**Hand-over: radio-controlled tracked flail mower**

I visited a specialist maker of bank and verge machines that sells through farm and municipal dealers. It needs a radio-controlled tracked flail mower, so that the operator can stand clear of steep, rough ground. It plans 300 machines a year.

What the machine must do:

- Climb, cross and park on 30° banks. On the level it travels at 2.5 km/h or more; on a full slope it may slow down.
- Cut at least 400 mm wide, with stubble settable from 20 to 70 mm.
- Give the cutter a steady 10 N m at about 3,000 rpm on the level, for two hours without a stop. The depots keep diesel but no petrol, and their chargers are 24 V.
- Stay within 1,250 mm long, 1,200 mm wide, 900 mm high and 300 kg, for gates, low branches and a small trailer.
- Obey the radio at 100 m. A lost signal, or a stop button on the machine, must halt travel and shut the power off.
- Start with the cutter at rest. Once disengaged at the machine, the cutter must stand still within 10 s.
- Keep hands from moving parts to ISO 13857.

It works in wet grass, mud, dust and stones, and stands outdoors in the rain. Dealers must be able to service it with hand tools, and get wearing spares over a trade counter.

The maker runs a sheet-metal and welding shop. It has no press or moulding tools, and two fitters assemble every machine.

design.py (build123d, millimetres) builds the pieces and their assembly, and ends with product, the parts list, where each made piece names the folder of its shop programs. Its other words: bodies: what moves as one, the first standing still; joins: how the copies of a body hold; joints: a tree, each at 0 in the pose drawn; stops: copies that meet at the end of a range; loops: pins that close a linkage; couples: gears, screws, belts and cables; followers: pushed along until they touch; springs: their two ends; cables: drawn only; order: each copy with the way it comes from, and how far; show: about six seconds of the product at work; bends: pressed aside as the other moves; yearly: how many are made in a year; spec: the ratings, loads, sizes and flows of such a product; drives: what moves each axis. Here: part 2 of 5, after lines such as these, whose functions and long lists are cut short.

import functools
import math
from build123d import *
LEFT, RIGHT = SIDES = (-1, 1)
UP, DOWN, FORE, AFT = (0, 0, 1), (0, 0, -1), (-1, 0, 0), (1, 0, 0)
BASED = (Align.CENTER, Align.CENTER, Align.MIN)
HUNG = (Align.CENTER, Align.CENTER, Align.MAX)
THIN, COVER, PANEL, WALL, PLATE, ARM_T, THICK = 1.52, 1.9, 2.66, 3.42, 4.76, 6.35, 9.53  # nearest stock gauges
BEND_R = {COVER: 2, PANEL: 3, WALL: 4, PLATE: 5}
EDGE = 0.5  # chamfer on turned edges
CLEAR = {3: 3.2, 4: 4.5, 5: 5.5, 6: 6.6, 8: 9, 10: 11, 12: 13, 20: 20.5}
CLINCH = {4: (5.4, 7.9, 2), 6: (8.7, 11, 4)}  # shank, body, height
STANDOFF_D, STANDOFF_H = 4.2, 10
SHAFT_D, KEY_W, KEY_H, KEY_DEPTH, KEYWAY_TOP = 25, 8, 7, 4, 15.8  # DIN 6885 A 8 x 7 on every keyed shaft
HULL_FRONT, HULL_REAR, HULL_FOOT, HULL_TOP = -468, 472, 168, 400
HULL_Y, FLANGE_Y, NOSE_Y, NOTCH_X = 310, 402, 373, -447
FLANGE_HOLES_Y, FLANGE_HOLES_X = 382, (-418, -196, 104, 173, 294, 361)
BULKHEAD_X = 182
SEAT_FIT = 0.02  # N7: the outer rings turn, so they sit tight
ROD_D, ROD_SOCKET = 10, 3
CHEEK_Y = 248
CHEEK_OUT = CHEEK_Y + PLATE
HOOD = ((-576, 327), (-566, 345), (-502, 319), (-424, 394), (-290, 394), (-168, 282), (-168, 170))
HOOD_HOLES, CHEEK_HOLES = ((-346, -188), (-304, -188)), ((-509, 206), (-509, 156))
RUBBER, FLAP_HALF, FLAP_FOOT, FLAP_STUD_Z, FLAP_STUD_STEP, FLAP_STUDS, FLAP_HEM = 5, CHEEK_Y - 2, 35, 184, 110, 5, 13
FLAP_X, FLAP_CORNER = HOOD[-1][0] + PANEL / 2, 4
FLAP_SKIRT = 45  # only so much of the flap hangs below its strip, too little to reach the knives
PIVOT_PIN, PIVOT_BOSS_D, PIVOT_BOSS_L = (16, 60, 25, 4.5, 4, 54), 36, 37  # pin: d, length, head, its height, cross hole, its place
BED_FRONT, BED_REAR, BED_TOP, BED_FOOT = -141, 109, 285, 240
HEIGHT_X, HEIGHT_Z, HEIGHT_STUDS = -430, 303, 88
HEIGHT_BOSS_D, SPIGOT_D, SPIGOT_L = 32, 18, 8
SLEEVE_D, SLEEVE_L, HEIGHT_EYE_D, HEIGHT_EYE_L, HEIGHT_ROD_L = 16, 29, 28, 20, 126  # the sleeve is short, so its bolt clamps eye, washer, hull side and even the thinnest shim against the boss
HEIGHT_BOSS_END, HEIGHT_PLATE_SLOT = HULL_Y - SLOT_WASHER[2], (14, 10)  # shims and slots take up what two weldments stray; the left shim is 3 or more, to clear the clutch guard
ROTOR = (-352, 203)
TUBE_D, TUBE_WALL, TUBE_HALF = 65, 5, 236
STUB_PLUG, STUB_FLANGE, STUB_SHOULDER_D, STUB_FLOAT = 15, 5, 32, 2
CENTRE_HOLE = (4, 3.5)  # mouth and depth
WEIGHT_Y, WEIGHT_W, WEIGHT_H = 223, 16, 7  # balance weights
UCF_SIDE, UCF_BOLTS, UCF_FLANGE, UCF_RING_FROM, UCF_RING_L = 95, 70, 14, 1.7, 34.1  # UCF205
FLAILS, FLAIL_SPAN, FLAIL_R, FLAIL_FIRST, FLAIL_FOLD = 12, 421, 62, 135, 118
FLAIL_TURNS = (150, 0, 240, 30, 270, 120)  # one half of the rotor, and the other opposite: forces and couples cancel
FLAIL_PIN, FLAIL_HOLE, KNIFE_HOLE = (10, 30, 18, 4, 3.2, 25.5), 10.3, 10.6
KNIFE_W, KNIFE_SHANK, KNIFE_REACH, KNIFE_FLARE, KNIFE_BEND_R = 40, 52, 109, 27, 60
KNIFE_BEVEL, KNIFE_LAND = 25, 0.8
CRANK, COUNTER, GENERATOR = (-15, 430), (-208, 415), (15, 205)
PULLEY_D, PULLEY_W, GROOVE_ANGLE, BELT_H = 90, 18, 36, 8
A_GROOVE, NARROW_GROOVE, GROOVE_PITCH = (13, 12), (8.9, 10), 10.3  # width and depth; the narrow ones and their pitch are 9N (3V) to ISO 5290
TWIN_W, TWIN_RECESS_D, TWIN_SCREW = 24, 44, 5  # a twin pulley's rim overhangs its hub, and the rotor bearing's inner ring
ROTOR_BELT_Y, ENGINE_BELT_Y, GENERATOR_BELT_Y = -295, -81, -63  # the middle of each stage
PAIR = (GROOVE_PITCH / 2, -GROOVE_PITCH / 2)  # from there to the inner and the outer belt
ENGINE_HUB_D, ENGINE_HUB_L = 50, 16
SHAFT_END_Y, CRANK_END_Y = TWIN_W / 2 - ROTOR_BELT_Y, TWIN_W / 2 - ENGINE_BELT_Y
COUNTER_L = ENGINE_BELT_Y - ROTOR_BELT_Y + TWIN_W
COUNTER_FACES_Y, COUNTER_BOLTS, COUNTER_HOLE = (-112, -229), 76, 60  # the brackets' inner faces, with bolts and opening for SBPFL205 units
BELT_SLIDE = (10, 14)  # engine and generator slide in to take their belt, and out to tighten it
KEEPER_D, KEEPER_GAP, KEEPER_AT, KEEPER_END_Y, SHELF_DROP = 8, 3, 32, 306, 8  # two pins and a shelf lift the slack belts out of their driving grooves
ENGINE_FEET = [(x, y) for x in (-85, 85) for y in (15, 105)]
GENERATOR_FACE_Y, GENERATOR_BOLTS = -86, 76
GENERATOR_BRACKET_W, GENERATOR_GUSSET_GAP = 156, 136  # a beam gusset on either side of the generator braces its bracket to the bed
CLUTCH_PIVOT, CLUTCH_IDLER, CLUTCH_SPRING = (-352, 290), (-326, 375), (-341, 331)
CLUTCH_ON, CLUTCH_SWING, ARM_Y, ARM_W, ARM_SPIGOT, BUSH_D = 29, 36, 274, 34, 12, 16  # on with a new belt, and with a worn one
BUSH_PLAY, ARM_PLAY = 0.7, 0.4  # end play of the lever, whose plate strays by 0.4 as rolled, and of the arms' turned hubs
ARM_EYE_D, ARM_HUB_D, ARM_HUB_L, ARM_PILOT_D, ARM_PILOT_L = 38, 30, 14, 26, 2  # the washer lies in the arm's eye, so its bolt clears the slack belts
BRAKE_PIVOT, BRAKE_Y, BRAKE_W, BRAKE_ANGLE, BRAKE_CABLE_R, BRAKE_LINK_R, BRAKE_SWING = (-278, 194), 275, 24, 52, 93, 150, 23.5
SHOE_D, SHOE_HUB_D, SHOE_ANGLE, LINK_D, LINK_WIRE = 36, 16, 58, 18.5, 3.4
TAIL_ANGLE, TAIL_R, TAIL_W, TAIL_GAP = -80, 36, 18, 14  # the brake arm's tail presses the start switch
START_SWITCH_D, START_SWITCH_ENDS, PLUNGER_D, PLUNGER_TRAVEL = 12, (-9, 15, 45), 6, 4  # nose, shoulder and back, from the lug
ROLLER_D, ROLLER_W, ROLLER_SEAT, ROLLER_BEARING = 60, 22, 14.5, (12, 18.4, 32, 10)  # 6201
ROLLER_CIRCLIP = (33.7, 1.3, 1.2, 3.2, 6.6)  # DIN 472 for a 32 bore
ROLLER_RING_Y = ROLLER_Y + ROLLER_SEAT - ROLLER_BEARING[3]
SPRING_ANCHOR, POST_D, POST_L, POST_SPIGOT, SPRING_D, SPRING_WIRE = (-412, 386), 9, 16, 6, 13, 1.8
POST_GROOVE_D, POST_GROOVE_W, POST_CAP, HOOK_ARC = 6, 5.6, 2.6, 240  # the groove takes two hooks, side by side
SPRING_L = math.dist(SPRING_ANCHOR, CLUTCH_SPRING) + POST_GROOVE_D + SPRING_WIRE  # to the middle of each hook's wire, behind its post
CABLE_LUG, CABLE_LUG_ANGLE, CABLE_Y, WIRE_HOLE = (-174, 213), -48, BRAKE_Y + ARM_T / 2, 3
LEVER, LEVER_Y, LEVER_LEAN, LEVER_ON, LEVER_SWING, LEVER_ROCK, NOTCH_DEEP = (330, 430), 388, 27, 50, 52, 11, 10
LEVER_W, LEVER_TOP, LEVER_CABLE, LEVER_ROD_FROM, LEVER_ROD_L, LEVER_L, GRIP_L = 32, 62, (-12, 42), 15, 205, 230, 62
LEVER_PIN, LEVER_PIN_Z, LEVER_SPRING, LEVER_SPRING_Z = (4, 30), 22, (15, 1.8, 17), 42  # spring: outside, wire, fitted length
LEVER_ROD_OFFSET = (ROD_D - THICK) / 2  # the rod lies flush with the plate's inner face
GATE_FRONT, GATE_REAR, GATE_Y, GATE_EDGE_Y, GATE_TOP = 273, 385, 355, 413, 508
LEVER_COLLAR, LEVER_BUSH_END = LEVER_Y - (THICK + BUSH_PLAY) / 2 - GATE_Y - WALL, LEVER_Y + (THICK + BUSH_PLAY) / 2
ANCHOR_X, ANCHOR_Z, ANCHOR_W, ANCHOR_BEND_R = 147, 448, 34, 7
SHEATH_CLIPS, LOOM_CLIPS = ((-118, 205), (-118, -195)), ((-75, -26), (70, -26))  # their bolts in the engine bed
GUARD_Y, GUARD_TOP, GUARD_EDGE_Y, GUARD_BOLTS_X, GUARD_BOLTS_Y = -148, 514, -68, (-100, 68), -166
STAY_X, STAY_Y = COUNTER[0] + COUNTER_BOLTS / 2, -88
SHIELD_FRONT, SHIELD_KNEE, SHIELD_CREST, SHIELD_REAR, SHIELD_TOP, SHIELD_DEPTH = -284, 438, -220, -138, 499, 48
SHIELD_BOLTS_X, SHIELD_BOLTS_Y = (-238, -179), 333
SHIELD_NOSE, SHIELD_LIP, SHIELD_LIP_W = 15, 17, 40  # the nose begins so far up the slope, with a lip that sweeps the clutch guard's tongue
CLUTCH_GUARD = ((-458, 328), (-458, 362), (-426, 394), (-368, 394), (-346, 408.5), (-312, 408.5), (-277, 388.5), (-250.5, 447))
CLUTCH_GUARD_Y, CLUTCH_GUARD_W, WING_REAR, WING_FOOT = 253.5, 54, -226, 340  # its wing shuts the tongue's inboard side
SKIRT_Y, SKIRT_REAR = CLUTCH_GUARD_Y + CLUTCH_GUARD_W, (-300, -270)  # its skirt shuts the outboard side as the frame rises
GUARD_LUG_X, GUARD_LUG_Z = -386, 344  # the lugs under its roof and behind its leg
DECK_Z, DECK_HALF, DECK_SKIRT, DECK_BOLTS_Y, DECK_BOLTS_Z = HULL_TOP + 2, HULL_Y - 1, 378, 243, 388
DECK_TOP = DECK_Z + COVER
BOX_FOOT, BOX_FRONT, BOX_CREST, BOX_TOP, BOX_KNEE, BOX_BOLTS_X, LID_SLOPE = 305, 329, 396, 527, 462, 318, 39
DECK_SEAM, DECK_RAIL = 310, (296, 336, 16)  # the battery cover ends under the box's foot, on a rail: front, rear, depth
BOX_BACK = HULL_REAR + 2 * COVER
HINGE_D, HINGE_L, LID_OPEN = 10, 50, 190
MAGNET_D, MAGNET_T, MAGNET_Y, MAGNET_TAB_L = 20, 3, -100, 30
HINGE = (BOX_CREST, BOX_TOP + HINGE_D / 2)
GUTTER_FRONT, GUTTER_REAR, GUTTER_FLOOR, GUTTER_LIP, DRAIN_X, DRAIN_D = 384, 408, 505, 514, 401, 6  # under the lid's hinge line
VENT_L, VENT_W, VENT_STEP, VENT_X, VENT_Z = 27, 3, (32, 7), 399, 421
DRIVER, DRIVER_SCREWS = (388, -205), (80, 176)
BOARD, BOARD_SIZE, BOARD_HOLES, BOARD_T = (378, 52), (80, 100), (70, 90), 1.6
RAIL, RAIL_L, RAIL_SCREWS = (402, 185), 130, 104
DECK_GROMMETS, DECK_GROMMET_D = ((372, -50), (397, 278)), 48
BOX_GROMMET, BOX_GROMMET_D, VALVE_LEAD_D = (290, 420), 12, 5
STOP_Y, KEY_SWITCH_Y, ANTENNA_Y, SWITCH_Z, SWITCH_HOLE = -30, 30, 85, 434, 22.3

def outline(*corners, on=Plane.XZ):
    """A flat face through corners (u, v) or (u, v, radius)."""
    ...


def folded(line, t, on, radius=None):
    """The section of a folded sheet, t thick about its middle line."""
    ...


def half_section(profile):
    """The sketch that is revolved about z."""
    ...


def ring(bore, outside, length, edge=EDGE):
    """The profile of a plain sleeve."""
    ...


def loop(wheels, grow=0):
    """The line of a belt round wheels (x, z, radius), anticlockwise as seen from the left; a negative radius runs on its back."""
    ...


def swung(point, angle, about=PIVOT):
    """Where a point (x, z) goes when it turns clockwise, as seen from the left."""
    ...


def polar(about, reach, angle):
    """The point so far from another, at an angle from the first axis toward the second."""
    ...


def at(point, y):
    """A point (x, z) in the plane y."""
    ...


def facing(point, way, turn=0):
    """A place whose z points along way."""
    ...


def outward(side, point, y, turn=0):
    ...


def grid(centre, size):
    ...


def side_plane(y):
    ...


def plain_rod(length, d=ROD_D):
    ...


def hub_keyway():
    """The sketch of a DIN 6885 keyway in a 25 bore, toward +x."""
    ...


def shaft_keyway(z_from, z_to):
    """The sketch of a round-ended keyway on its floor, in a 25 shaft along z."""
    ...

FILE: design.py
def make_hood():
    with BuildPart() as hood:
        extrude(folded(HOOD, PANEL, Plane.XZ), CHEEK_Y, both=True)
        with Locations(*[(x, y, HOOD[4][1] + PANEL / 2) for x, y in HOOD_HOLES]):
            Hole(4, PANEL)
    return hood.part


FLAP_STUDS_Y = [FLAP_STUD_STEP * (k - (FLAP_STUDS - 1) / 2) for k in range(FLAP_STUDS)]
FLAP_HOLE, FLAP_DROP = 10, FLAP_STUD_Z - FLAP_FOOT


def flap_blank(drop, t):
    """A sheet that hangs so far below the row of studs, which lies along x."""
    with BuildPart() as blank:
        with BuildSketch():
            with Locations((0, FLAP_HEM)):
                RectangleRounded(2 * FLAP_HALF, drop + FLAP_HEM, FLAP_CORNER, align=(Align.CENTER, Align.MAX))
            with Locations(*[(x, 0) for x in FLAP_STUDS_Y]):
                Circle(FLAP_HOLE / 2, mode=Mode.SUBTRACT)
        extrude(amount=t)
    return blank.part


def make_rear_flap():
    return flap_blank(FLAP_DROP, RUBBER)  # it drops what the knives throw, short of the generator and of whoever walks behind


def make_flap_strip():
    return flap_blank(FLAP_DROP - FLAP_SKIRT, PANEL)  # it lies ahead of the flap, and holds it off the knives in reverse


def make_engine_bed():
    front, rear, top = BED_FRONT + PLATE / 2, BED_REAR - PLATE / 2, BED_TOP - PLATE / 2
    with BuildPart() as bed:
        extrude(folded(((front, BED_FOOT), (front, top), (rear, top), (rear, BED_FOOT)), PLATE, Plane.XZ), CHEEK_Y, both=True)
        with BuildSketch(Plane.XY.offset(BED_TOP)):
            for x, y in ENGINE_FEET:
                SlotArc(Edge.make_line((CRANK[0] + x - BELT_SLIDE[0], y), (CRANK[0] + x + BELT_SLIDE[1], y)), CLEAR[10])
            with Locations(*SHEATH_CLIPS, *LOOM_CLIPS):
                Circle(CLEAR[5] / 2)
            with Locations((5, GENERATOR_BELT_Y + 2)):
                RectangleRounded(124, 26, 5)
            with Locations(*[(x, GUARD_BOLTS_Y) for x in GUARD_BOLTS_X]):
                Circle(CLINCH[6][0] / 2)
        extrude(amount=-PLATE, mode=Mode.SUBTRACT)
    return bed.part


def on_hood_slope(x):
    """The point at x on the hood's rear slope."""
    (x0, z0), (x1, z1) = HOOD[4:6]
    rise = (z1 - z0) / (x1 - x0)
    return x, z0 + rise * (x - x0) + PANEL / 2 * math.hypot(1, rise)


def make_counter_bracket():
    x, z = COUNTER
    with BuildPart() as bracket:
        extrude(outline(on_hood_slope(x - 56), on_hood_slope(x + 32), (x + 54, 335, 10), (x + 54, z + 57, 8), (x - 36, z + 57, 8),
                        (x - 56, z + 34, 8)), PLATE)
        with BuildSketch(Plane.XZ):
            with Locations(COUNTER):
                Circle(COUNTER_HOLE / 2)
                Rectangle(30, 60, align=(Align.CENTER, Align.MIN))  # the shaft drops in from above
                with GridLocations(COUNTER_BOLTS, 0, 2, 1):
                    Circle(CLEAR[8] / 2)
            with Locations(UPPER_KEEPER):
                Circle(KEEPER_D / 2 + 0.1)
        extrude(amount=PLATE, mode=Mode.SUBTRACT)
    return bracket.part


def make_generator_bracket():
    top, half = BED_TOP - PLATE - GENERATOR[1], GENERATOR_BRACKET_W / 2
    with BuildPart() as bracket:  # its sloped corners clear the cross tube at the lowest cut
        extrude(outline((-half, top), (-half, -51, 4), (-54, -68, 14), (54, -68, 14), (half, -51, 4), (half, top)), PLATE)
        with BuildSketch(Plane.XZ):
            for (x, z), wide in (((0, 0), 36), *[(point, CLEAR[8]) for point in grid((0, 0), (GENERATOR_BOLTS, GENERATOR_BOLTS))]):
                SlotArc(Edge.make_line((x, z + BELT_SLIDE[0]), (x, z - BELT_SLIDE[1])), wide)
        extrude(amount=PLATE, mode=Mode.SUBTRACT)
    return bracket.part


PIVOT_BOSS = ring(PIVOT_PIN[0] + 0.2, PIVOT_BOSS_D, PIVOT_BOSS_L)


def make_pivot_boss():
    with BuildPart() as boss:
        revolve(half_section(PIVOT_BOSS), Axis.Z)
    return boss.part


def make_height_plate():
    with BuildPart() as plate:
        with BuildSketch(Plane.XZ):
            RectangleRounded(HEIGHT_STUDS + 28, 38, 2)
            Circle(SPIGOT_D / 2 + 0.15, mode=Mode.SUBTRACT)
            with GridLocations(HEIGHT_STUDS, 0, 2, 1):
                SlotOverall(*HEIGHT_PLATE_SLOT, mode=Mode.SUBTRACT)
        extrude(amount=THICK)
    return plate.part


HEIGHT_BOSS_L, HEIGHT_BOSS_THREAD = HEIGHT_BOSS_END - CHEEK_OUT - THICK, 24
HEIGHT_BOSS = [(10.2, -SPIGOT_L), (SPIGOT_D, -SPIGOT_L, EDGE), (SPIGOT_D, 0), (HEIGHT_BOSS_D, 0), (HEIGHT_BOSS_D, HEIGHT_BOSS_L, 1),
               (12, HEIGHT_BOSS_L), (12, HEIGHT_BOSS_L - HEIGHT_BOSS_THREAD), (10.2, HEIGHT_BOSS_L - HEIGHT_BOSS_THREAD)]
HEIGHT_SLEEVE = ring(12.5, SLEEVE_D, SLEEVE_L, 0.3)


def make_height_boss():
    with BuildPart() as boss:
        revolve(half_section(HEIGHT_BOSS), Axis.Z)
    return boss.part


def make_height_sleeve():
    with BuildPart() as sleeve:
        revolve(half_section(HEIGHT_SLEEVE), Axis.Z)
    return sleeve.part


def make_backing_plate():
    with BuildPart() as plate:
        with BuildSketch(Plane.XZ):
            RectangleRounded(100, 100, 4)
            Circle(TUBE_D / 2 + 2, mode=Mode.SUBTRACT)
            with GridLocations(UCF_BOLTS, UCF_BOLTS, 2, 2):
                Circle(CLEAR[10] / 2, mode=Mode.SUBTRACT)
        extrude(amount=PLATE)
    return plate.part


# ---------------------------------------------------------------- flail rotor

def make_rotor_tube():
    with BuildPart() as tube:
        Cylinder(TUBE_D / 2, 2 * TUBE_HALF)
        Hole(TUBE_D / 2 - TUBE_WALL)
    return tube.part


def make_balance_weight():
    with BuildPart() as weight:  # one at each end; the balancing machine gives their number and angle, to grade G 16
        with BuildSketch(Plane.XZ):
            Circle(TUBE_D / 2 + WEIGHT_H)
            Circle(TUBE_D / 2, mode=Mode.SUBTRACT)
            Rectangle(WEIGHT_W, TUBE_D, align=(Align.CENTER, Align.MIN), mode=Mode.INTERSECT)
        extrude(amount=PLATE)
    return weight.part


STUB_SHOULDER = CHEEK_OUT + UCF_RING_FROM - TUBE_HALF


def stub(length, play=0, stock=0):
    """The profile of a rotor stub; z = 0 at the tube's end. Only the drive stub's shoulder locates the rotor.
    It is turned with so much stock on journal and shoulder, which are ground between centres after welding."""
    plug, shoulder, journal = TUBE_D - 2 * TUBE_WALL - 0.3, STUB_SHOULDER - play + stock / 3, SHAFT_D + 2 * stock
    return [(0, -STUB_PLUG), (plug, -STUB_PLUG, 1), (plug, 0), (TUBE_D, 0), (TUBE_D, STUB_FLANGE, EDGE), (STUB_SHOULDER_D, STUB_FLANGE),
            (STUB_SHOULDER_D, shoulder, EDGE), (journal, shoulder), (journal, length, 1 + stock), (CENTRE_HOLE[0], length),
            (0, length - CENTRE_HOLE[1])]


DRIVE_STUB_L, IDLE_STUB_L = SHAFT_END_Y - TUBE_HALF, STUB_SHOULDER + UCF_RING_L + 2


def make_drive_stub():
    with BuildPart() as shaft:
        revolve(half_section(stub(DRIVE_STUB_L)), Axis.Z)
        extrude(shaft_keyway(DRIVE_STUB_L - PULLEY_W, DRIVE_STUB_L + KEY_W), KEY_H, mode=Mode.SUBTRACT)
    return shaft.part


def make_idle_stub():
    with BuildPart() as shaft:
        revolve(half_section(stub(IDLE_STUB_L, STUB_FLOAT)), Axis.Z)
    return shaft.part


def make_flail_lug():
    with BuildPart() as lug:
        extrude(outline((-23, -20), (-23, -28), (-12, -FLAIL_R - 15, 13), (12, -FLAIL_R - 15, 13), (23, -28), (23, -20)), PLATE)
        with BuildSketch(Plane.XZ):
            Circle(TUBE_D / 2)
            with Locations((0, -FLAIL_R)):
                Circle(FLAIL_HOLE / 2)
        extrude(amount=PLATE, mode=Mode.SUBTRACT)
    return lug.part


KNIFE_KNEE = (PLATE / 2, -KNIFE_SHANK)
KNIFE_TIP = (PLATE / 2 + (KNIFE_REACH - KNIFE_SHANK) * math.tan(math.radians(KNIFE_FLARE)), -KNIFE_REACH)


def knife_blank():
    """The knife as cut and bent: it hangs from the origin and flares toward +y."""
    with BuildPart() as blank:
        extrude(folded(((PLATE / 2, 0), KNIFE_KNEE, KNIFE_TIP), PLATE, Plane.YZ, KNIFE_BEND_R), KNIFE_W / 2, both=True)
        with Locations(facing((0, 0, 0), (0, 1, 0))):
            Cylinder(KNIFE_W / 2, PLATE, align=BASED)
            Hole(KNIFE_HOLE / 2)
    return blank.part


def make_knife():
    flare = math.radians(KNIFE_FLARE)
    blade = Plane((0, *KNIFE_TIP), x_dir=(1, 0, 0), z_dir=(0, -math.sin(flare), math.cos(flare)))
    with BuildPart() as knife:
        add(knife_blank())
        for side in SIDES:  # both edges are ground, so one piece serves either hand
            land, rise = PLATE / 2 - KNIFE_LAND, math.tan(math.radians(KNIFE_BEVEL))
            wedge = outline((side * (KNIFE_W / 2 + 1), land + rise), (side * (KNIFE_W / 2 - 10), land - 10 * rise),
                            (side * (KNIFE_W / 2 + 1), land - 10 * rise), on=blade.offset(-1))
            extrude(wedge, KNIFE_REACH, mode=Mode.SUBTRACT)
    return knife.part


def flail_stations():
    """For each flail: its y, how far its lugs are turned from straight down."""
    for k in range(FLAILS):
        half, place = divmod(k, len(FLAIL_TURNS))
        turn = (FLAIL_FIRST + FLAIL_TURNS[place] + 180 * half + 180) % 360 - 180
        yield FLAIL_SPAN * (k / (FLAILS - 1) - 0.5), turn, turn - max(-FLAIL_FOLD, min(FLAIL_FOLD, turn))


def flail_pin_at(turn):
    return swung((ROTOR[0], ROTOR[1] - FLAIL_R), turn, ROTOR)


# ---------------------------------------------------------------- belt drive and clutch

FLANK = math.tan(math.radians(GROOVE_ANGLE / 2))
GENERATOR_GROOVE = ENGINE_HUB_L + PULLEY_W / 2
ENGINE_PULLEY_L = GENERATOR_GROOVE + GENERATOR_BELT_Y + CRANK_END_Y
TWIN_GROOVES = [TWIN_W / 2 - offset for offset in PAIR]
ENGINE_GROOVES = [ENGINE_PULLEY_L - TWIN_W + z for z in TWIN_GROOVES]
PULLEY = ring(SHAFT_D, PULLEY_D, PULLEY_W)
TWIN_PULLEY = [(SHAFT_D, 0, EDGE), (PULLEY_D, 0, EDGE), (PULLEY_D, TWIN_W, EDGE), (TWIN_RECESS_D, TWIN_W, EDGE), (TWIN_RECESS_D, PULLEY_W),
               (SHAFT_D, PULLEY_W, EDGE)]
ENGINE_PULLEY = [(SHAFT_D, 0, EDGE), (ENGINE_HUB_D, 0, EDGE), (ENGINE_HUB_D, ENGINE_HUB_L), (PULLEY_D, ENGINE_HUB_L, EDGE),
                 (PULLEY_D, ENGINE_PULLEY_L, EDGE), (SHAFT_D, ENGINE_PULLEY_L, EDGE)]


def vee_groove(z, size):
    """A groove for a V-belt."""
    wide, deep = size
    floor, narrow = PULLEY_D - 2 * deep, wide / 2 - deep * FLANK
    return half_section([(PULLEY_D, z - wide / 2), (PULLEY_D, z + wide / 2), (floor, z + narrow), (floor, z - narrow)])


def make_pulley():
    with BuildPart() as pulley:
        revolve(half_section(PULLEY), Axis.Z)
        revolve(vee_groove(PULLEY_W / 2, A_GROOVE), Axis.Z, mode=Mode.SUBTRACT)
        extrude(hub_keyway(), PULLEY_W, mode=Mode.SUBTRACT)
        with Locations(facing((0, 0, PULLEY_W / 2), AFT)):  # M6 set screw over the key
            Cylinder(6 / 2, PULLEY_D / 2, align=BASED, mode=Mode.SUBTRACT)
    return pulley.part


def make_twin_pulley():
    with BuildPart() as pulley:
        revolve(half_section(TWIN_PULLEY), Axis.Z)
        for z in TWIN_GROOVES:
            revolve(vee_groove(z, NARROW_GROOVE), Axis.Z, mode=Mode.SUBTRACT)
        extrude(hub_keyway(), PULLEY_W, mode=Mode.SUBTRACT)
        with Locations(facing((0, 0, TWIN_GROOVES[0]), AFT)):  # M5 set screw over the key
            Cylinder(TWIN_SCREW / 2, PULLEY_D / 2, align=BASED, mode=Mode.SUBTRACT)
    return pulley.part


def make_engine_pulley():
    with BuildPart() as pulley:
        revolve(half_section(ENGINE_PULLEY), Axis.Z)
        revolve(vee_groove(GENERATOR_GROOVE, A_GROOVE), Axis.Z, mode=Mode.SUBTRACT)
        for z in ENGINE_GROOVES:
            revolve(vee_groove(z, NARROW_GROOVE), Axis.Z, mode=Mode.SUBTRACT)
        extrude(hub_keyway(), ENGINE_PULLEY_L, mode=Mode.SUBTRACT)
        with Locations(facing((0, 0, ENGINE_HUB_L / 2), AFT)):
            Cylinder(6 / 2, ENGINE_HUB_D, align=BASED, mode=Mode.SUBTRACT)
    return pulley.part


COUNTER_THREAD, COUNTER_DRILLED = 20, 26
COUNTER_KEYWAYS = ((-KEY_W, PULLEY_W), (COUNTER_L - PULLEY_W, COUNTER_L + KEY_W))
COUNTERSHAFT = [(0, COUNTER_DRILLED + 2.5), (8.5, COUNTER_DRILLED), (8.5, COUNTER_THREAD), (10, COUNTER_THREAD), (10, 0), (SHAFT_D, 0, 1),
                (SHAFT_D, COUNTER_L, 1), (0, COUNTER_L)]


def make_countershaft():
    with BuildPart() as shaft:
        revolve(half_section(COUNTERSHAFT), Axis.Z)
        for ends in COUNTER_KEYWAYS:
            extrude(shaft_keyway(*ends), KEY_H, mode=Mode.SUBTRACT)
    return shaft.part


def v_belt(groove, *wheels):
    """A belt for that groove, whose back runs round the wheels."""
    back, half = loop(list(wheels)), groove[0] / 2
    narrow = half - BELT_H * FLANK
    start, way = back[0] @ 0, back[0] % 0
    across = Plane(start, x_dir=(way.Z, 0, -way.X), z_dir=way)
    with BuildPart() as belt:
        sweep(outline((0, -half), (0, half), (-BELT_H, narrow), (-BELT_H, -narrow), on=across), Wire(back))
    return belt.part


def make_engine_belt():
    return v_belt(NARROW_GROOVE, (*CRANK, PULLEY_D / 2), (*COUNTER, PULLEY_D / 2))


def make_generator_belt():
    return v_belt(A_GROOVE, (*CRANK, PULLEY_D / 2), (*GENERATOR, PULLEY_D / 2))


def make_rotor_belt():
    # it hangs slack with the clutch out, but is drawn on the line that it runs on
    return v_belt(NARROW_GROOVE, (*COUNTER, PULLEY_D / 2), (*swung(CLUTCH_IDLER, CLUTCH_ON, CLUTCH_PIVOT), 0.5 - ROLLER_D / 2),
                  (*ROTOR, PULLEY_D / 2))


BELT_ANGLE = math.degrees(math.atan2(COUNTER[1] - ROTOR[1], COUNTER[0] - ROTOR[0]))
UPPER_KEEPER, LOWER_KEEPER = (polar(polar(centre, way * KEEPER_AT, BELT_ANGLE), (PULLEY_D + KEEPER_D) / 2 + KEEPER_GAP, BELT_ANGLE + 90 * way)
                              for centre, way in ((COUNTER, -1), (ROTOR, 1)))
UPPER_KEEPER_L, LOWER_KEEPER_L = KEEPER_END_Y + COUNTER_FACES_Y[1], KEEPER_END_Y - CHEEK_Y


def make_upper_keeper():
    return plain_rod(UPPER_KEEPER_L, KEEPER_D)


def make_lower_keeper():
    return plain_rod(LOWER_KEEPER_L, KEEPER_D)


def make_belt_shelf():
    """Its origin is on the rotor's axis, on the bearing's flange."""
    floor, bolts, reach = -PULLEY_D / 2 - KEEPER_GAP - COVER / 2, -UCF_BOLTS / 2, KEEPER_END_Y - CHEEK_OUT - UCF_FLANGE
    with BuildPart() as shelf:  # it drops in its slots to let the belt out
        extrude(folded(((-COVER / 2, bolts + SHELF_DROP + 10), (-COVER / 2, floor), (-reach, floor)), COVER, Plane.YZ), UCF_SIDE / 2, both=True)
        with BuildSketch(Plane.XZ):
            Circle(UCF_BOLTS / 2)
            for side in SIDES:
                SlotArc(Edge.make_line((side * bolts, bolts), (side * bolts, bolts + SHELF_DROP)), CLEAR[10])
        extrude(amount=COVER, mode=Mode.SUBTRACT)
    return shelf.part


def make_clutch_arm():
    with BuildPart() as arm:
        with BuildSketch(Plane.XZ):
            SlotArc(Edge.make_line(CLUTCH_PIVOT, CLUTCH_IDLER), ARM_W)
            with Locations(CLUTCH_PIVOT):
                Circle(ARM_EYE_D / 2)
            for point, d in ((CLUTCH_PIVOT, ARM_PILOT_D + 0.3), (CLUTCH_IDLER, 12), (CLUTCH_SPRING, POST_SPIGOT + 0.2)):
                with Locations(point):
                    Circle(d / 2, mode=Mode.SUBTRACT)
        extrude(amount=ARM_T)
    return arm.part


BRAKE_CABLE, BRAKE_LINK = (polar(BRAKE_PIVOT, reach, BRAKE_ANGLE) for reach in (BRAKE_CABLE_R, BRAKE_LINK_R))

BRAKE_SHOE, BRAKE_TAIL = polar(ROTOR, (PULLEY_D + SHOE_D) / 2 - BELT_H, SHOE_ANGLE), polar(BRAKE_PIVOT, TAIL_R, TAIL_ANGLE)
LINK_L = math.dist(CLUTCH_SPRING, BRAKE_LINK) + POST_GROOVE_D + LINK_WIRE


def make_brake_arm():
    with BuildPart() as arm:
        with BuildSketch(Plane.XZ) as plate:
            with Locations(BRAKE_PIVOT):
                Circle(ARM_EYE_D / 2)
            for end, wide in ((BRAKE_LINK, BRAKE_W), (BRAKE_SHOE, BRAKE_W), (polar(BRAKE_TAIL, 6, TAIL_ANGLE), TAIL_W)):
                SlotArc(Edge.make_line(BRAKE_PIVOT, end), wide)
            fillet(plate.vertices().filter_by(lambda v: 0.1 < math.dist((v.X, v.Y), BRAKE_PIVOT) - ARM_EYE_D / 2 < BRAKE_W / 2), 5)
            for point, d in ((BRAKE_PIVOT, ARM_PILOT_D + 0.3), (BRAKE_LINK, POST_SPIGOT + 0.2), (BRAKE_CABLE, WIRE_HOLE), (BRAKE_SHOE, 6)):
                with Locations(point):
                    Circle(d / 2, mode=Mode.SUBTRACT)
        extrude(amount=ARM_T)
    return arm.part


def arm_hub(stock=0):
    """The profile of an arm's hub; z = 0 on the arm's inner face. It is turned with so much stock in its bore, which is reamed after welding."""
    bore = BUSH_D + 0.1 - 2 * stock
    return [(bore, -ARM_HUB_L, EDGE + stock), (ARM_HUB_D, -ARM_HUB_L, EDGE), (ARM_HUB_D, 0), (ARM_PILOT_D, 0), (ARM_PILOT_D, ARM_PILOT_L, EDGE),
            (bore, ARM_PILOT_L, EDGE + stock)]


def make_arm_hub():
    with BuildPart() as hub:  # greased
        revolve(half_section(arm_hub()), Axis.Z)
    return hub.part


SHOE_W, SHOE_FLANK = NARROW_GROOVE[0], BELT_H * FLANK
SHOE_L = SHOE_W / 2 - ROTOR_BELT_Y - PAIR[0] - BRAKE_Y - ARM_T
SHOE = [(CLEAR[6], 0), (SHOE_HUB_D, 0), (SHOE_HUB_D, SHOE_L - SHOE_W), (SHOE_D - 2 * BELT_H, SHOE_L - SHOE_W),
        (SHOE_D, SHOE_L - SHOE_W + SHOE_FLANK), (SHOE_D, SHOE_L - SHOE_FLANK), (SHOE_D - 2 * BELT_H, SHOE_L), (CLEAR[6], SHOE_L)]


def make_brake_shoe():
    with BuildPart() as shoe:  # its rim fits the inner groove like a belt; when worn it is turned to a fresh place
        revolve(half_section(SHOE), Axis.Z)
    return shoe.part


def arm_post_length(y):
    return y + ARM_PILOT_L + ARM_PLAY - CHEEK_OUT


def arm_post(y):
    """The profile of a post for an arm whose inner face is y from the centre line."""
    collar, top = y - ARM_HUB_L - CHEEK_OUT, arm_post_length(y)
    return [(0, -4.5), (ARM_SPIGOT, -4.5, 0.3), (ARM_SPIGOT, 0), (ARM_HUB_D, 0), (ARM_HUB_D, collar, EDGE), (BUSH_D, collar),
            (BUSH_D, top, EDGE), (0, top)]


def hook_post(length):
    return [(0, -4.5), (POST_SPIGOT, -4.5, 0.3), (POST_SPIGOT, 0), (POST_D, 0), (POST_D, length, EDGE), (0, length)]


ARM_THREAD, ARM_DRILLED = 14, 18
ARM_PIVOTS = ((CLUTCH_PIVOT, ARM_Y), (BRAKE_PIVOT, BRAKE_Y))
LEVER_BUSH_L = LEVER_BUSH_END - GATE_Y - WALL
LEVER_BUSH = [(10.5, 0), (24, 0, EDGE), (24, LEVER_COLLAR, EDGE), (BUSH_D, LEVER_COLLAR), (BUSH_D, LEVER_BUSH_L, EDGE), (10.5, LEVER_BUSH_L)]
ROLLER_SPACER = ring(12.5, 18, ROLLER_RING_Y - ARM_Y - ARM_T, 0.3)
ROLLER = [(ROLLER_BEARING[2] - SEAT_FIT, 0, EDGE), (ROLLER_D, 0, EDGE), (ROLLER_D, ROLLER_W, EDGE), (28, ROLLER_W, EDGE), (28, ROLLER_SEAT),
          (ROLLER_BEARING[2] - SEAT_FIT, ROLLER_SEAT)]
ROLLER_GROOVE = ROLLER_SEAT - ROLLER_BEARING[3] - ROLLER_CIRCLIP[1]
LINK_POST_L = POST_L + BRAKE_Y - ARM_Y


def tapped_post(y):
    top = arm_post_length(y)
    floor = top - ARM_DRILLED
    with BuildPart() as post:  # welded on, for the end flails sweep the cheek's inside
        revolve(half_section(arm_post(y)), Axis.Z)
        revolve(half_section([(0, top), (8, top), (8, top - ARM_THREAD), (6.8, top - ARM_THREAD), (6.8, floor), (0, floor - 2)]), Axis.Z,
                mode=Mode.SUBTRACT)
    return post.part


def make_arm_post():
    return tapped_post(ARM_Y)


def make_brake_post():
    return tapped_post(BRAKE_Y)


def make_lever_bush():
    with BuildPart() as bush:
        revolve(half_section(LEVER_BUSH), Axis.Z)
    return bush.part


def make_roller_spacer():
    with BuildPart() as spacer:
        revolve(half_section(ROLLER_SPACER), Axis.Z)
    return spacer.part


def make_clutch_roller():
    with BuildPart() as roller:
        revolve(half_section(ROLLER), Axis.Z)
        with Locations((0, 0, ROLLER_GROOVE)):
            Cylinder(ROLLER_CIRCLIP[0] / 2, ROLLER_CIRCLIP[1], align=BASED, mode=Mode.SUBTRACT)
    return roller.part


def grooved_post(length):
    with BuildPart() as post:
        revolve(half_section(hook_post(length)), Axis.Z)
        with Locations((0, 0, length - POST_CAP)):
            Cylinder(POST_D / 2, POST_GROOVE_W, align=HUNG, mode=Mode.SUBTRACT)
            Cylinder(POST_GROOVE_D / 2, POST_GROOVE_W, align=HUNG)
    return post.part


def make_spring_post():
    return grooved_post(POST_L)


def make_link_post():
    return grooved_post(LINK_POST_L)


def coil(outside, wire, length):
    with BuildPart() as spring:
        Cylinder(outside / 2, length, align=BASED)
        Hole(outside / 2 - wire)
    return spring.part


def pull_spring(outside, wire, length):
    """A tube for the coils, and a hook at each end; it is drawn to its fitted length, which ends in the middle of the hooks' wire."""
    mean = outside - wire
    coils = coil(outside, wire, length - 2 * mean + wire)
    with BuildPart() as spring:
        with BuildSketch(Plane.XY.offset(mean / 2)) as section:
            with Locations((mean / 2, 0)):
                Circle(0.49 * wire)
        revolve(axis=Axis((0, 0, mean / 2), (0, 1, 0)), revolution_arc=HOOK_ARC)
        extrude(section.sketch, mean / 2)
        split(bisect_by=Plane.XY)
        mirror(about=Plane.XY.offset(length / 2))
        with Locations((0, 0, mean - wire / 2)):
            add(coils)
    return spring.part


def make_clutch_spring():
    return pull_spring(SPRING_D, SPRING_WIRE, SPRING_L)


def make_link_spring():
    return pull_spring(LINK_D, LINK_WIRE, LINK_L)


def make_lever_spring():
    return coil(*LEVER_SPRING)


def cheek_lug(hole):
    root = CABLE_Y - CHEEK_OUT
    with BuildPart() as lug:
        extrude(outline((-root, -14), (12, -14, 8), (12, 14, 8), (-root, 14), on=Plane.XY), PLATE)
        Hole(hole / 2)
    return lug.part


def make_cable_lug():
    return cheek_lug(CLEAR[6])


def make_switch_lug():
    return cheek_lug(CLEAR[START_SWITCH_D])


def gate_x(angle, z, side):
    """Where the lever's rod, leaning back by angle, has its front or rear side at the height z."""
    a = math.radians(angle)
    return LEVER[0] + (z - LEVER[1]) * math.tan(a) + side * ROD_D / 2 / math.cos(a)


def make_lever_gate():
    line = ((FLANGE_Y, HULL_TOP + WALL / 2), (GATE_Y + WALL / 2, HULL_TOP + WALL / 2), (GATE_Y + WALL / 2, GATE_TOP - WALL / 2),
            (GATE_EDGE_Y, GATE_TOP - WALL / 2))
    front, rear = gate_x(-LEVER_LEAN, GATE_TOP, -1), gate_x(LEVER_SWING - LEVER_LEAN, GATE_TOP, 1)
    rest, notch = gate_x(2 - LEVER_LEAN, GATE_TOP - WALL, 1), gate_x(LEVER_ON - LEVER_LEAN, GATE_TOP - WALL, -1)
    rod, reach = LEVER_Y + LEVER_ROD_OFFSET, (GATE_TOP - LEVER[1]) / math.cos(math.radians(LEVER_LEAN)) - LEVER_PIN_Z
    seat, free = rod - ROD_D / 2 - 0.5, rod + reach * math.tan(math.radians(LEVER_ROCK)) + ROD_D / 2 + 0.3
    edge = seat + NOTCH_DEEP
    with BuildPart() as gate:
        extrude(folded(line, WALL, Plane.YZ.offset(GATE_FRONT)), GATE_REAR - GATE_FRONT)
        fillet(gate.edges().filter_by(Axis.Z).filter_by(lambda e: e.center().Y > FLANGE_Y - 1), 6)
        # a closed slot with a notch for off and one for on; the cable's pull seats the lever in the rear one's undercut
        extrude(outline((front, free, 2), (front, seat, 2), (rest, seat, 2), (rest, edge, 2), (notch + 0.8, edge, 1), (notch - 1.2, seat, 2), (rear, seat, 2),
                        (rear, free, 2), on=Plane.XY.offset(GATE_TOP)), -WALL, mode=Mode.SUBTRACT)
        with Locations(*[(x, FLANGE_HOLES_Y, HULL_TOP + WALL) for x in FLANGE_HOLES_X[-2:]]):
            Hole(CLEAR[8] / 2, WALL)
        with Locations(outward(RIGHT, LEVER, GATE_Y + WALL)):
            Hole(CLEAR[10] / 2, WALL)
        with Locations(outward(RIGHT, polar(LEVER, LEVER_SPRING_Z, 90 + LEVER_LEAN), GATE_Y + WALL)):  # lets the spring's screw in
            Hole(7, WALL)
    return gate.part


def make_lever_plate():
    half = LEVER_W / 2
    with BuildPart() as plate:
        extrude(outline((-half, -half, 15), (half, -half, 15), (half, LEVER_TOP, 4), (-half, LEVER_TOP, 4)), THICK)
        with BuildSketch(Plane.XZ):
            Circle(BUSH_D / 2 + 0.05)
            with Locations(LEVER_CABLE):
                Circle(WIRE_HOLE / 2)
            with Locations((0, LEVER_ROD_FROM - 2)):  # the fork
                RectangleRounded(ROD_D + 0.4, LEVER_TOP, 1, align=(Align.CENTER, Align.MIN))
        extrude(amount=THICK, mode=Mode.SUBTRACT)
        with Locations(facing((0, LEVER_ROD_OFFSET - THICK / 2, LEVER_PIN_Z), AFT)):
            Hole(LEVER_PIN[0] / 2 - 0.01)
    return plate.part


def make_lever_rod():
    with BuildPart() as rod:
        add(plain_rod(LEVER_ROD_L))
        with Locations(facing((0, 0, LEVER_PIN_Z - LEVER_ROD_FROM), AFT)):
            Hole(LEVER_PIN[0] / 2 + 0.05)
        with Locations(facing((0, 0, LEVER_SPRING_Z - LEVER_ROD_FROM), (0, 1, 0))):
            Hole(5 / 2)  # tapped M5
    return rod.part


def make_cable_anchor():
    with BuildPart() as anchor:
        extrude(folded(((42, PLATE / 2), (PLATE / 2, PLATE / 2), (PLATE / 2, ANCHOR_Z - HULL_TOP + 12)), PLATE, Plane.XZ, ANCHOR_BEND_R),
                ANCHOR_W / 2, both=True)
        fillet(anchor.edges().filter_by(Axis.X).group_by(Axis.Z)[-1], 12)
        with Locations((FLANGE_HOLES_X[3] - ANCHOR_X, 0, PLATE)):
            Hole(CLEAR[8] / 2, PLATE)
        with Locations(facing((PLATE, 0, ANCHOR_Z - HULL_TOP), AFT)):
            Hole(CLEAR[6] / 2, PLATE)
    return anchor.part


# ---------------------------------------------------------------- guards, deck and box

def make_belt_guard():
    face, top, foot = GUARD_Y + COVER / 2, GUARD_TOP - COVER / 2, BED_TOP + COVER / 2
    front, rear = -243, 88
    with BuildPart() as guard:
        extrude(folded(((GUARD_Y - 30, foot), (face, foot), (face, top), (GUARD_EDGE_Y, top)), COVER, Plane.YZ.offset(front)), rear - front)
        extrude(outline((front, GUARD_TOP + 1), (front, 450, 3), (-180, 450, 4), (-180, 395, 10), (-124, BED_TOP + 10), (-124, BED_TOP - 1),
                        (rear, BED_TOP - 1), (rear, 462, 6),
                        (57, GUARD_TOP - 6), (57, GUARD_TOP + 1)), 200, mode=Mode.INTERSECT)
        with Locations(*[(x, GUARD_BOLTS_Y, BED_TOP + COVER) for x in GUARD_BOLTS_X], (STAY_X, STAY_Y, GUARD_TOP)):
            Hole(CLEAR[6] / 2, COVER)
    return guard.part


def make_guard_stay():
    face, top = COUNTER_FACES_Y[0] + PLATE + WALL / 2, GUARD_TOP - COVER - WALL / 2
    with BuildPart() as stay:
        extrude(folded(((face, COUNTER[1] - 12), (face, top), (STAY_Y + 12, top)), WALL, Plane.YZ), 10, both=True)
        with Locations((0, STAY_Y, top + WALL / 2)):
            Hole(CLEAR[6] / 2, WALL)
        with Locations(facing((0, face + WALL / 2, COUNTER[1]), (0, 1, 0))):
            Hole(CLEAR[8] / 2, WALL)
    return stay.part


def make_pulley_shield():
    face, inset = -HULL_Y - 1 - COVER, COVER + BEND_R[COVER]
    slope = Vector(SHIELD_CREST - SHIELD_FRONT, 0, SHIELD_TOP - SHIELD_KNEE)
    crest, rise = Vector(SHIELD_CREST, face, SHIELD_TOP), slope.normalized()
    lip = lambda reach: ((COVER / 2, -inset), (COVER / 2, -COVER / 2), (reach, -COVER / 2))
    drop, start = inset / rise.X, SHIELD_NOSE + inset + 1
    with BuildPart() as shield:
        extrude(outline((SHIELD_FRONT, HULL_TOP + inset), (SHIELD_REAR, HULL_TOP + inset), (SHIELD_REAR, SHIELD_TOP - inset),
                        (SHIELD_CREST + (drop - inset) * rise.X / rise.Z, SHIELD_TOP - inset),
                        (SHIELD_FRONT + inset * rise.Z, SHIELD_KNEE - inset * rise.X), (SHIELD_FRONT, SHIELD_KNEE - 12),
                        on=side_plane(face + COVER)), COVER)
        for origin, way, length in ((crest + Vector(3, 0, 0), Vector(1, 0, 0), SHIELD_REAR - SHIELD_CREST - 3),
                                    (crest - slope + rise * start, rise, slope.length - start - 3)):  # top, and a nose that clears the clutch guard
            extrude(folded(((COVER / 2, -inset - 1), *lip(SHIELD_DEPTH)[1:]), COVER, Plane(origin, x_dir=(0, 1, 0), z_dir=way)), length)
        turned_in = ((start, -COVER / 2), (SHIELD_NOSE + COVER / 2, -COVER / 2), (SHIELD_NOSE + COVER / 2, -SHIELD_LIP))
        extrude(folded(turned_in, COVER, Plane(crest - slope + Vector(0, SHIELD_DEPTH, 0), x_dir=rise, z_dir=(0, -1, 0))), SHIELD_LIP_W)
        foot = ((face + COVER / 2, HULL_TOP + inset + 1), (face + COVER / 2, HULL_TOP + COVER / 2), (-SHIELD_BOLTS_Y - 10, HULL_TOP + COVER / 2))
        extrude(folded(foot, COVER, Plane.YZ.offset(SHIELD_FRONT)), SHIELD_REAR - SHIELD_FRONT)
        with Locations(*[(x, -SHIELD_BOLTS_Y, HULL_TOP + COVER) for x in SHIELD_BOLTS_X]):
            Hole(CLEAR[6] / 2, COVER)
    return shield.part


CLUTCH_GUARD_SEATS = [Location(Plane(at(point, -CABLE_Y), x_dir=(0, -1, 0), z_dir=way)) * Location((0, 0, COVER / 2))
                      for point, way in (((GUARD_LUG_X, CLUTCH_GUARD[2][1]), UP), ((CLUTCH_GUARD[0][0], GUARD_LUG_Z), FORE))]


def make_clutch_guard():
    inset = COVER + BEND_R[COVER]
    crown, root, tip = (Vector(*point) for point in CLUTCH_GUARD[-3:])
    rise = (tip - root).normalized()
    start, relief, depth = root + rise * (inset + 1), root + (crown - root).normalized() * (inset + 1), Vector(rise.Y, -rise.X) * (inset + 1)
    fold = Plane((start.X, -CLUTCH_GUARD_Y, start.Y), x_dir=(0, -1, 0), z_dir=(rise.X, 0, rise.Y))
    with BuildPart() as guard:
        extrude(folded(CLUTCH_GUARD, COVER, side_plane(-CLUTCH_GUARD_Y - inset - 1)), CLUTCH_GUARD_W - inset - 1)
        extrude(folded((*CLUTCH_GUARD[:-2], relief), COVER, side_plane(-CLUTCH_GUARD_Y)), inset + 1)
        extrude(folded(((inset + 1, 0), (COVER / 2, 0), (COVER / 2, inset + 1)), COVER, fold), (tip - start).length)
        (x0, z0, _), (x1, z1, _) = start + depth, tip + depth
        extrude(outline((x0, z0), (x0, WING_FOOT, 4), (WING_REAR, WING_FOOT, 4), (WING_REAR, z1, 4), (x1, z1), on=side_plane(-CLUTCH_GUARD_Y)), COVER)
        with Locations(*CLUTCH_GUARD_SEATS):
            Hole(CLEAR[6] / 2, COVER)
    return guard.part


def make_guard_skirt():
    (front, foot), (_, knee) = CLUTCH_GUARD[:2]
    with BuildPart() as skirt:
        extrude(outline((front - 2 * COVER, foot, 4), (SKIRT_REAR[0], foot, 4), (SKIRT_REAR[1], HULL_TOP, 2), (CLUTCH_GUARD[2][0], HULL_TOP, 4),
                        (front - 2 * COVER, knee + COVER, 4)), THIN)
    return skirt.part


def make_guard_lug():
    return cheek_lug(CLINCH[6][0])


DECK_CLINCHES = [*grid(DRIVER, DRIVER_SCREWS), *[(RAIL[0] + side * RAIL_SCREWS / 2, RAIL[1]) for side in SIDES]]


def make_battery_cover():
    front, top = BULKHEAD_X - COVER / 2, DECK_Z + COVER / 2
    with BuildPart() as cover:  # it slides out from under the box's foot, so the wiring stays where it is
        extrude(folded(((front, DECK_SKIRT), (front, top), (DECK_SEAM, top)), COVER, Plane.XZ), DECK_HALF, both=True)
        with Locations(*[facing((BULKHEAD_X, side * DECK_BOLTS_Y, DECK_BOLTS_Z), AFT) for side in SIDES]):
            Hole(CLEAR[6] / 2, COVER)
    return cover.part


def make_deck():
    rear, top = HULL_REAR + COVER / 2, DECK_Z + COVER / 2
    with BuildPart() as deck:  # the box's floor
        extrude(folded(((DECK_SEAM + 0.5, top), (rear, top), (rear, DECK_SKIRT)), COVER, Plane.XZ), DECK_HALF, both=True)
        with Locations(*[facing((BOX_BACK, side * DECK_BOLTS_Y, DECK_BOLTS_Z), AFT) for side in SIDES]):
            Hole(CLEAR[6] / 2)
        with BuildSketch(Plane.XY.offset(DECK_Z)):
            for points, d in (([(BOX_BOLTS_X, side * DECK_BOLTS_Y) for side in SIDES], CLEAR[6]), (DECK_CLINCHES, CLINCH[4][0]),
                              (grid(BOARD, BOARD_HOLES), STANDOFF_D), (DECK_GROMMETS, DECK_GROMMET_D)):
                with Locations(*points):
                    Circle(d / 2)
        extrude(amount=COVER, mode=Mode.SUBTRACT)
    return deck.part


def make_box_front():
    foot, face, top = DECK_TOP + COVER / 2, BOX_FRONT + COVER / 2, BOX_TOP - COVER / 2
    with BuildPart() as front:
        extrude(folded(((BOX_FOOT, foot), (face, foot), (face, top), (BOX_CREST, top)), COVER, Plane.XZ), DECK_HALF - COVER, both=True)
        with Locations(*[(BOX_BOLTS_X, side * DECK_BOLTS_Y, DECK_TOP + COVER) for side in SIDES]):
            Hole(CLEAR[6] / 2, COVER)
        with Locations(facing((BOX_FRONT, *BOX_GROMMET), FORE)):
            Hole(BOX_GROMMET_D / 2, COVER)
    return front.part


def make_gutter():
    floor = GUTTER_FLOOR + COVER / 2
    with BuildPart() as gutter:  # it runs from end wall to end wall, and drains through them behind the lid's lips
        extrude(folded(((GUTTER_FRONT, BOX_TOP - COVER), (GUTTER_FRONT, floor), (GUTTER_REAR, floor), (GUTTER_REAR, GUTTER_LIP)), COVER, Plane.XZ),
                DECK_HALF - COVER, both=True)
    return gutter.part


def under_lid(x):
    """The point at x on the slope that the lid lies on."""
    return x, BOX_KNEE + (BOX_BACK - x) * math.tan(math.radians(LID_SLOPE))


def make_box_shell():
    end, back, corner = DECK_HALF - COVER / 2, BOX_BACK - COVER / 2, BOX_BACK - COVER - BEND_R[COVER] - 1
    crest = BOX_BACK - (BOX_TOP - BOX_KNEE) / math.tan(math.radians(LID_SLOPE))
    with BuildPart() as shell:
        extrude(folded(((BOX_FRONT, -end), (back, -end), (back, end), (BOX_FRONT, end)), COVER, Plane.XY.offset(DECK_TOP)), BOX_TOP - DECK_TOP)
        extrude(outline((BOX_FRONT - 1, DECK_Z), (BOX_BACK + 1, DECK_Z), (BOX_BACK + 1, BOX_KNEE), (corner, BOX_KNEE), under_lid(corner),
                        (crest, BOX_TOP), (BOX_FRONT - 1, BOX_TOP)), HULL_Y, both=True, mode=Mode.INTERSECT)
        tongue = DECK_BOLTS_Y + 20  # reaches down over the deck's skirt
        extrude(outline((-tongue, DECK_TOP), (-tongue, DECK_SKIRT, 5), (tongue, DECK_SKIRT, 5), (tongue, DECK_TOP),
                        on=Plane.YZ.offset(BOX_BACK - COVER)), COVER)
        with BuildSketch(Plane.YZ.offset(BOX_BACK)):
            with Locations(*[(side * DECK_BOLTS_Y, DECK_BOLTS_Z) for side in SIDES]):
                Circle(CLEAR[6] / 2)
            with Locations(*[(y, SWITCH_Z) for y in (STOP_Y, KEY_SWITCH_Y, ANTENNA_Y)]):
                Circle(SWITCH_HOLE / 2)
        extrude(amount=-COVER, mode=Mode.SUBTRACT)
        with BuildSketch(Plane.XZ):
            with Locations((DRAIN_X, GUTTER_FLOOR + COVER + DRAIN_D / 2)):
                Circle(DRAIN_D / 2)
            with Locations((VENT_X, VENT_Z)):
                with GridLocations(VENT_STEP[0], 2 * VENT_STEP[1], 4, 2), Locations((0, 0)):
                    SlotOverall(VENT_L, VENT_W)
                with GridLocations(VENT_STEP[0], 0, 3, 1):
                    SlotOverall(VENT_L, VENT_W)
                with GridLocations(3.5 * VENT_STEP[0], 0, 2, 1):
                    SlotOverall(VENT_L - VENT_STEP[0] / 2, VENT_W)
        extrude(amount=HULL_Y, both=True, mode=Mode.SUBTRACT)
    return shell.part


def on_magnet_tab(along, depth):
    """A point so far up the lid's slope from the box's back wall, and so far under the lid."""
    slope = math.radians(LID_SLOPE)
    x, z = under_lid(BOX_BACK - 1.5 * COVER)
    return x - along * math.cos(slope), z - depth / math.cos(slope) + along * math.sin(slope)


def make_magnet_tab():
    knee, tip = (on_magnet_tab(along, MAGNET_T + COVER / 2) for along in (0, MAGNET_TAB_L))
    with BuildPart() as tab:
        extrude(folded(((knee[0], knee[1] - 20), knee, tip), COVER, Plane.XZ), MAGNET_D / 2 + 2, both=True)
    return tab.part


LID_LIP, LID_OVERHANG = 12, 3


def make_lid():
    """It lies level here: x runs down the slope from the hinge, and z = 0 is its underside."""
    slope, half = math.radians(LID_SLOPE), DECK_HALF + BEND_R[COVER] + COVER / 2
    to_knee = (BOX_BACK - HINGE[0], BOX_KNEE - HINGE[1])
    below, length = -to_knee[0] * math.sin(slope) - to_knee[1] * math.cos(slope), to_knee[0] * math.cos(slope) - to_knee[1] * math.sin(slope) + LID_OVERHANG
    start = math.sqrt((HINGE_D / 2) ** 2 - (below - COVER) ** 2)  # its edge meets the hinge barrels
    with BuildPart() as lid:
        extrude(folded(((-half, -LID_LIP), (-half, COVER / 2), (half, COVER / 2), (half, -LID_LIP)), COVER, Plane.YZ.offset(start)), length - start)
        extrude(outline((start, 3), (start, -4), (start + 8, -LID_LIP), (length - 6, -LID_LIP), (length, -4), (length, 3)), half + COVER, both=True,
                mode=Mode.INTERSECT)
    return lid.part


def lid_place():
    slope = math.radians(LID_SLOPE)
    below = (HINGE[0] - BOX_BACK) * math.sin(slope) + (HINGE[1] - BOX_KNEE) * math.cos(slope)
    return Location(at(HINGE, 0), (0, LID_SLOPE, 0)) * Location((0, 0, -below))


def make_control_board():
    with BuildPart() as board:
        with BuildSketch():
            RectangleRounded(*BOARD_SIZE, 3)
            with GridLocations(*BOARD_HOLES, 2, 2):
                Circle(CLEAR[3] / 2, mode=Mode.SUBTRACT)
        extrude(amount=BOARD_T)
    return board.part


# ---------------------------------------------------------------- 178F diesel: the origin is on the crankshaft's axis

COVER_FACE, CASE_BACK, SHROUD_BACK, SHROUD_FACE, SCREEN_FACE = -20, 120, 130, 208, 265
ENGINE_FOOT = BED_TOP - CRANK[1]
BORE_Y, HEAD_FROM, HEAD_TO = 62, 168, 245
MUFFLER, MUFFLER_R, MUFFLER_ENDS, EXHAUST_Z = (-137, 212), 56, (-62, 198), 195
STARTER, STARTER_R, SOLENOID, SOLENOID_R = (-118, 67), 40, (-153, 125), 23
STARTER_TERMINALS, TERMINALS_Y = [(SOLENOID[0] + u, SOLENOID[1]) for u in (-11, 11)], -12  # battery and control
TANK, TANK_SEAM_X, FILLER = ((87, 195), (-43, 203), (140, 275)), 112, (162, 77)
CLEANER, CLEANER_R, INTAKE_Z = (-13, 266), 52, 232
PUMP, INJECTOR, FUEL_VALVE, OIL_PLUG = (156, 45), (-22, 54), (158, 68, 42), (2, 34, 280)
DIPSTICK, DIPSTICK_WAY, DIPSTICK_NECK = (-92, 26, -84), (-0.8, 0, 0.6), 40
EXHAUST_BOLTS, SHROUD_BOLTS, COWL_BOLT, ROCKER_BOLT = ((18, 213), (-20, 169)), ((-118, 126), (-152, -12), (118, 56)), (-6, 134), (70, -7, 252)
SCREEN_PCD, SHIELD_BOLT_ANGLES, SHIELD_BOLT_STATIONS, SHIELD_BOLT_R = 200, (94, 168), (95, 193), MUFFLER_R + 9
CASE_OUTLINE = ((-70, -130, 10), (-112, -60, 30), (-112, 14, 12), (-70, 26, 12), (-66, 82, 14), (65, 105, 40), (116, 92, 30), (140, 45, 30),
                (140, -45, 40), (100, -130, 10))
CASE_BOSSES = ((-52, 70), (-20, 78), (25, 85), (74, 94), (116, 80), (132, 42), (132, -12), (126, -52), (96, -112), (-62, -112),
               (-100, -50), (-100, 4))
CASE_TAPS = ((96, 86), (117, 57), (128, 8), (28, 68), (-38, 58))
SHROUD_OUTLINE = ((-94, 168), (52, 168), (126, 72), (148, 0), (130, -90), (70, -136), (-75, -136), (-140, -85), (-172, -15), (-170, 70), (-142, 138))


def block(xs, ys, zs, radius=0):
    """A box between the given limits, with rounded edges."""
    box = Solid.make_box(xs[1] - xs[0], ys[1] - ys[0], zs[1] - zs[0], Plane((xs[0], ys[0], zs[0])))
    return box.fillet(radius, box.edges()) if radius else box


def bar(start, end, d):
    """A round bar from point to point."""
    way = Vector(end) - Vector(start)
    return Solid.make_cylinder(d / 2, way.length, Plane(start, z_dir=way))


def make_crankcase():
    with BuildPart() as case:
        extrude(outline(*CASE_OUTLINE, on=side_plane(CASE_BACK)), CASE_BACK - COVER_FACE)
        fillet(case.edges().group_by(Axis.Y)[0], 5)
        add(block((-108, 108), (-5, CASE_BACK), (ENGINE_FOOT, -122), 3))
        add([bar(at(p, 0), at(p, COVER_FACE - 4), 18) for p in CASE_BOSSES] + [bar(at(p, 0), at(p, COVER_FACE - 7), 15) for p in CASE_TAPS])
        add([bar((0, 0, 0), (0, COVER_FACE - 6, 0), 104), bar((0, 0, 0), (0, COVER_FACE - 16, 0), 62)])
        add([bar(at(p, COVER_FACE - 8), at(p, COVER_FACE + 6), 8) for p in CASE_TAPS], mode=Mode.SUBTRACT)
        with BuildSketch(side_plane(COVER_FACE - 4)):  # cover bolts
            with Locations(*CASE_BOSSES):
                RegularPolygon(5.8, 6)
        extrude(amount=5)
        add([block((-117, -100), (y, y + 4), (-55, 12))
             for y in (8, 40, 72, 104)] + [block((-117, -100), (-8, 116), (z, z + 4)) for z in (-42, -18, 4)])  # ribs
        add(bar((0, BORE_Y, 80), (0, BORE_Y, HEAD_FROM + 2), 96))
        for z in range(104, HEAD_FROM - 4, 11):  # cooling fins
            extrude(outline((-60, 0, 14), (66, 0, 14), (66, CASE_BACK - 2, 14), (-60, CASE_BACK - 2, 14), on=Plane.XY.offset(z)), 3)
        add([bar((72, 4, 98), (72, 4, HEAD_FROM + 2), 16), bar((72, -14, 128), (72, 6, 128), 17)])
        add([block((-50, 84), (0, CASE_BACK), (HEAD_FROM, HEAD_TO), 7), block((-8, 85), (-3, CASE_BACK), (HEAD_TO - 22, HEAD_TO - 17), 2)])
        add([block((-4, 70), (14, 110), (HEAD_TO - 15, 280), 13), bar((42, 10, HEAD_FROM + 4), (42, 10, 272), 30),
             bar((14, 2, 262), (14, 30, 262), 18)])  # rocker cover
        add(bar((*INJECTOR, HEAD_TO - 6), (INJECTOR[0] - 14, INJECTOR[1], 268), 22))
        with Locations(facing((INJECTOR[0] - 12, INJECTOR[1], 264), (-14, 0, 29))):  # the injector's clamp, on two studs
            Box(60, 16, 5)
            with GridLocations(46, 0, 2, 1):
                Cylinder(3, 26, align=HUNG)
                Cylinder(5.5, 9, align=BASED)
        extrude(outline((-40, HEAD_TO - 12), (-4, HEAD_TO - 12), (-4, 263), (-60, 263, 5), on=side_plane(118)), 10)  # ribbed bracket
        add([block((x, x + 9), (106, 113), (HEAD_TO + 3, 260)) for x in (-41, -29, -17)] + [bar((-49, 106, 256), (-49, 120, 256), 6)], mode=Mode.SUBTRACT)
        add(bar((*ROCKER_BOLT[:2], HEAD_TO - 20), ROCKER_BOLT, 20))
        add(bar(DIPSTICK, Vector(DIPSTICK) + Vector(DIPSTICK_WAY) * DIPSTICK_NECK, 24))
        for y in (14, 118):  # arms that carry the tank
            extrude(outline((62, HEAD_TO - 8), (82, HEAD_TO - 8), (82, 268, 4), (98, 283, 4), (118, 280), (120, 296, 6), (98, 299, 10), (64, 276, 8),
                            on=side_plane(y)), 14)
        add(block((TANK_SEAM_X - 8, TANK_SEAM_X + 8), (30, 110), (85, TANK[2][0] - 5)))
        add([block((130, 170), (22, 68), (15, 62), 5), bar((*PUMP, 55), (*PUMP, 92), 22), bar((*PUMP, 90), (*PUMP, 104), 13)])  # injection pump
        add([block((136, 176), (-6, -3), (0, 72)), block((132, 146), (-8, 10), (-12, 40), 2), bar((172, -5, 40), (176, -5, 88), 9)])  # speed lever with its knob
        add(bar((0, COVER_FACE - 17, 0), (0, CASE_BACK, 0), SHAFT_D + 5.1), mode=Mode.SUBTRACT)
        with Locations(*[(x, y, ENGINE_FOOT) for x, y in ENGINE_FEET]):
            Cylinder(10 / 2, 21, align=BASED, mode=Mode.SUBTRACT)
    return case.part


CRANK_KEY = (CRANK_END_Y - ENGINE_PULLEY_L + 1, 40)  # start and length


def make_crankshaft():
    end = CRANK_END_Y
    with BuildPart() as shaft:  # with its flywheel; z points to the machine's left
        revolve(half_section([(0, -186), (210, -186, 6), (210, -140, 3), (SHAFT_D + 5, -140), (SHAFT_D + 5, end - ENGINE_PULLEY_L),
                              (SHAFT_D, end - ENGINE_PULLEY_L), (SHAFT_D, end, 1), (0, end)]), Axis.Z)
        extrude(shaft_keyway(CRANK_KEY[0], sum(CRANK_KEY)), KEY_H, mode=Mode.SUBTRACT)
    return shaft.part


def shroud_section(size, y):
    return outline(*[(x * size, z * size, 28 * size) for x, z in SHROUD_OUTLINE], on=side_plane(y))

def make_back_plate():
    with BuildPart() as plate:
        extrude(shroud_section(1.01, SHROUD_BACK), SHROUD_BACK - CASE_BACK)
        add(bar((0, CASE_BACK, 0), (0, SHROUD_BACK, 0), 40), mode=Mode.SUBTRACT)
    return plate.part
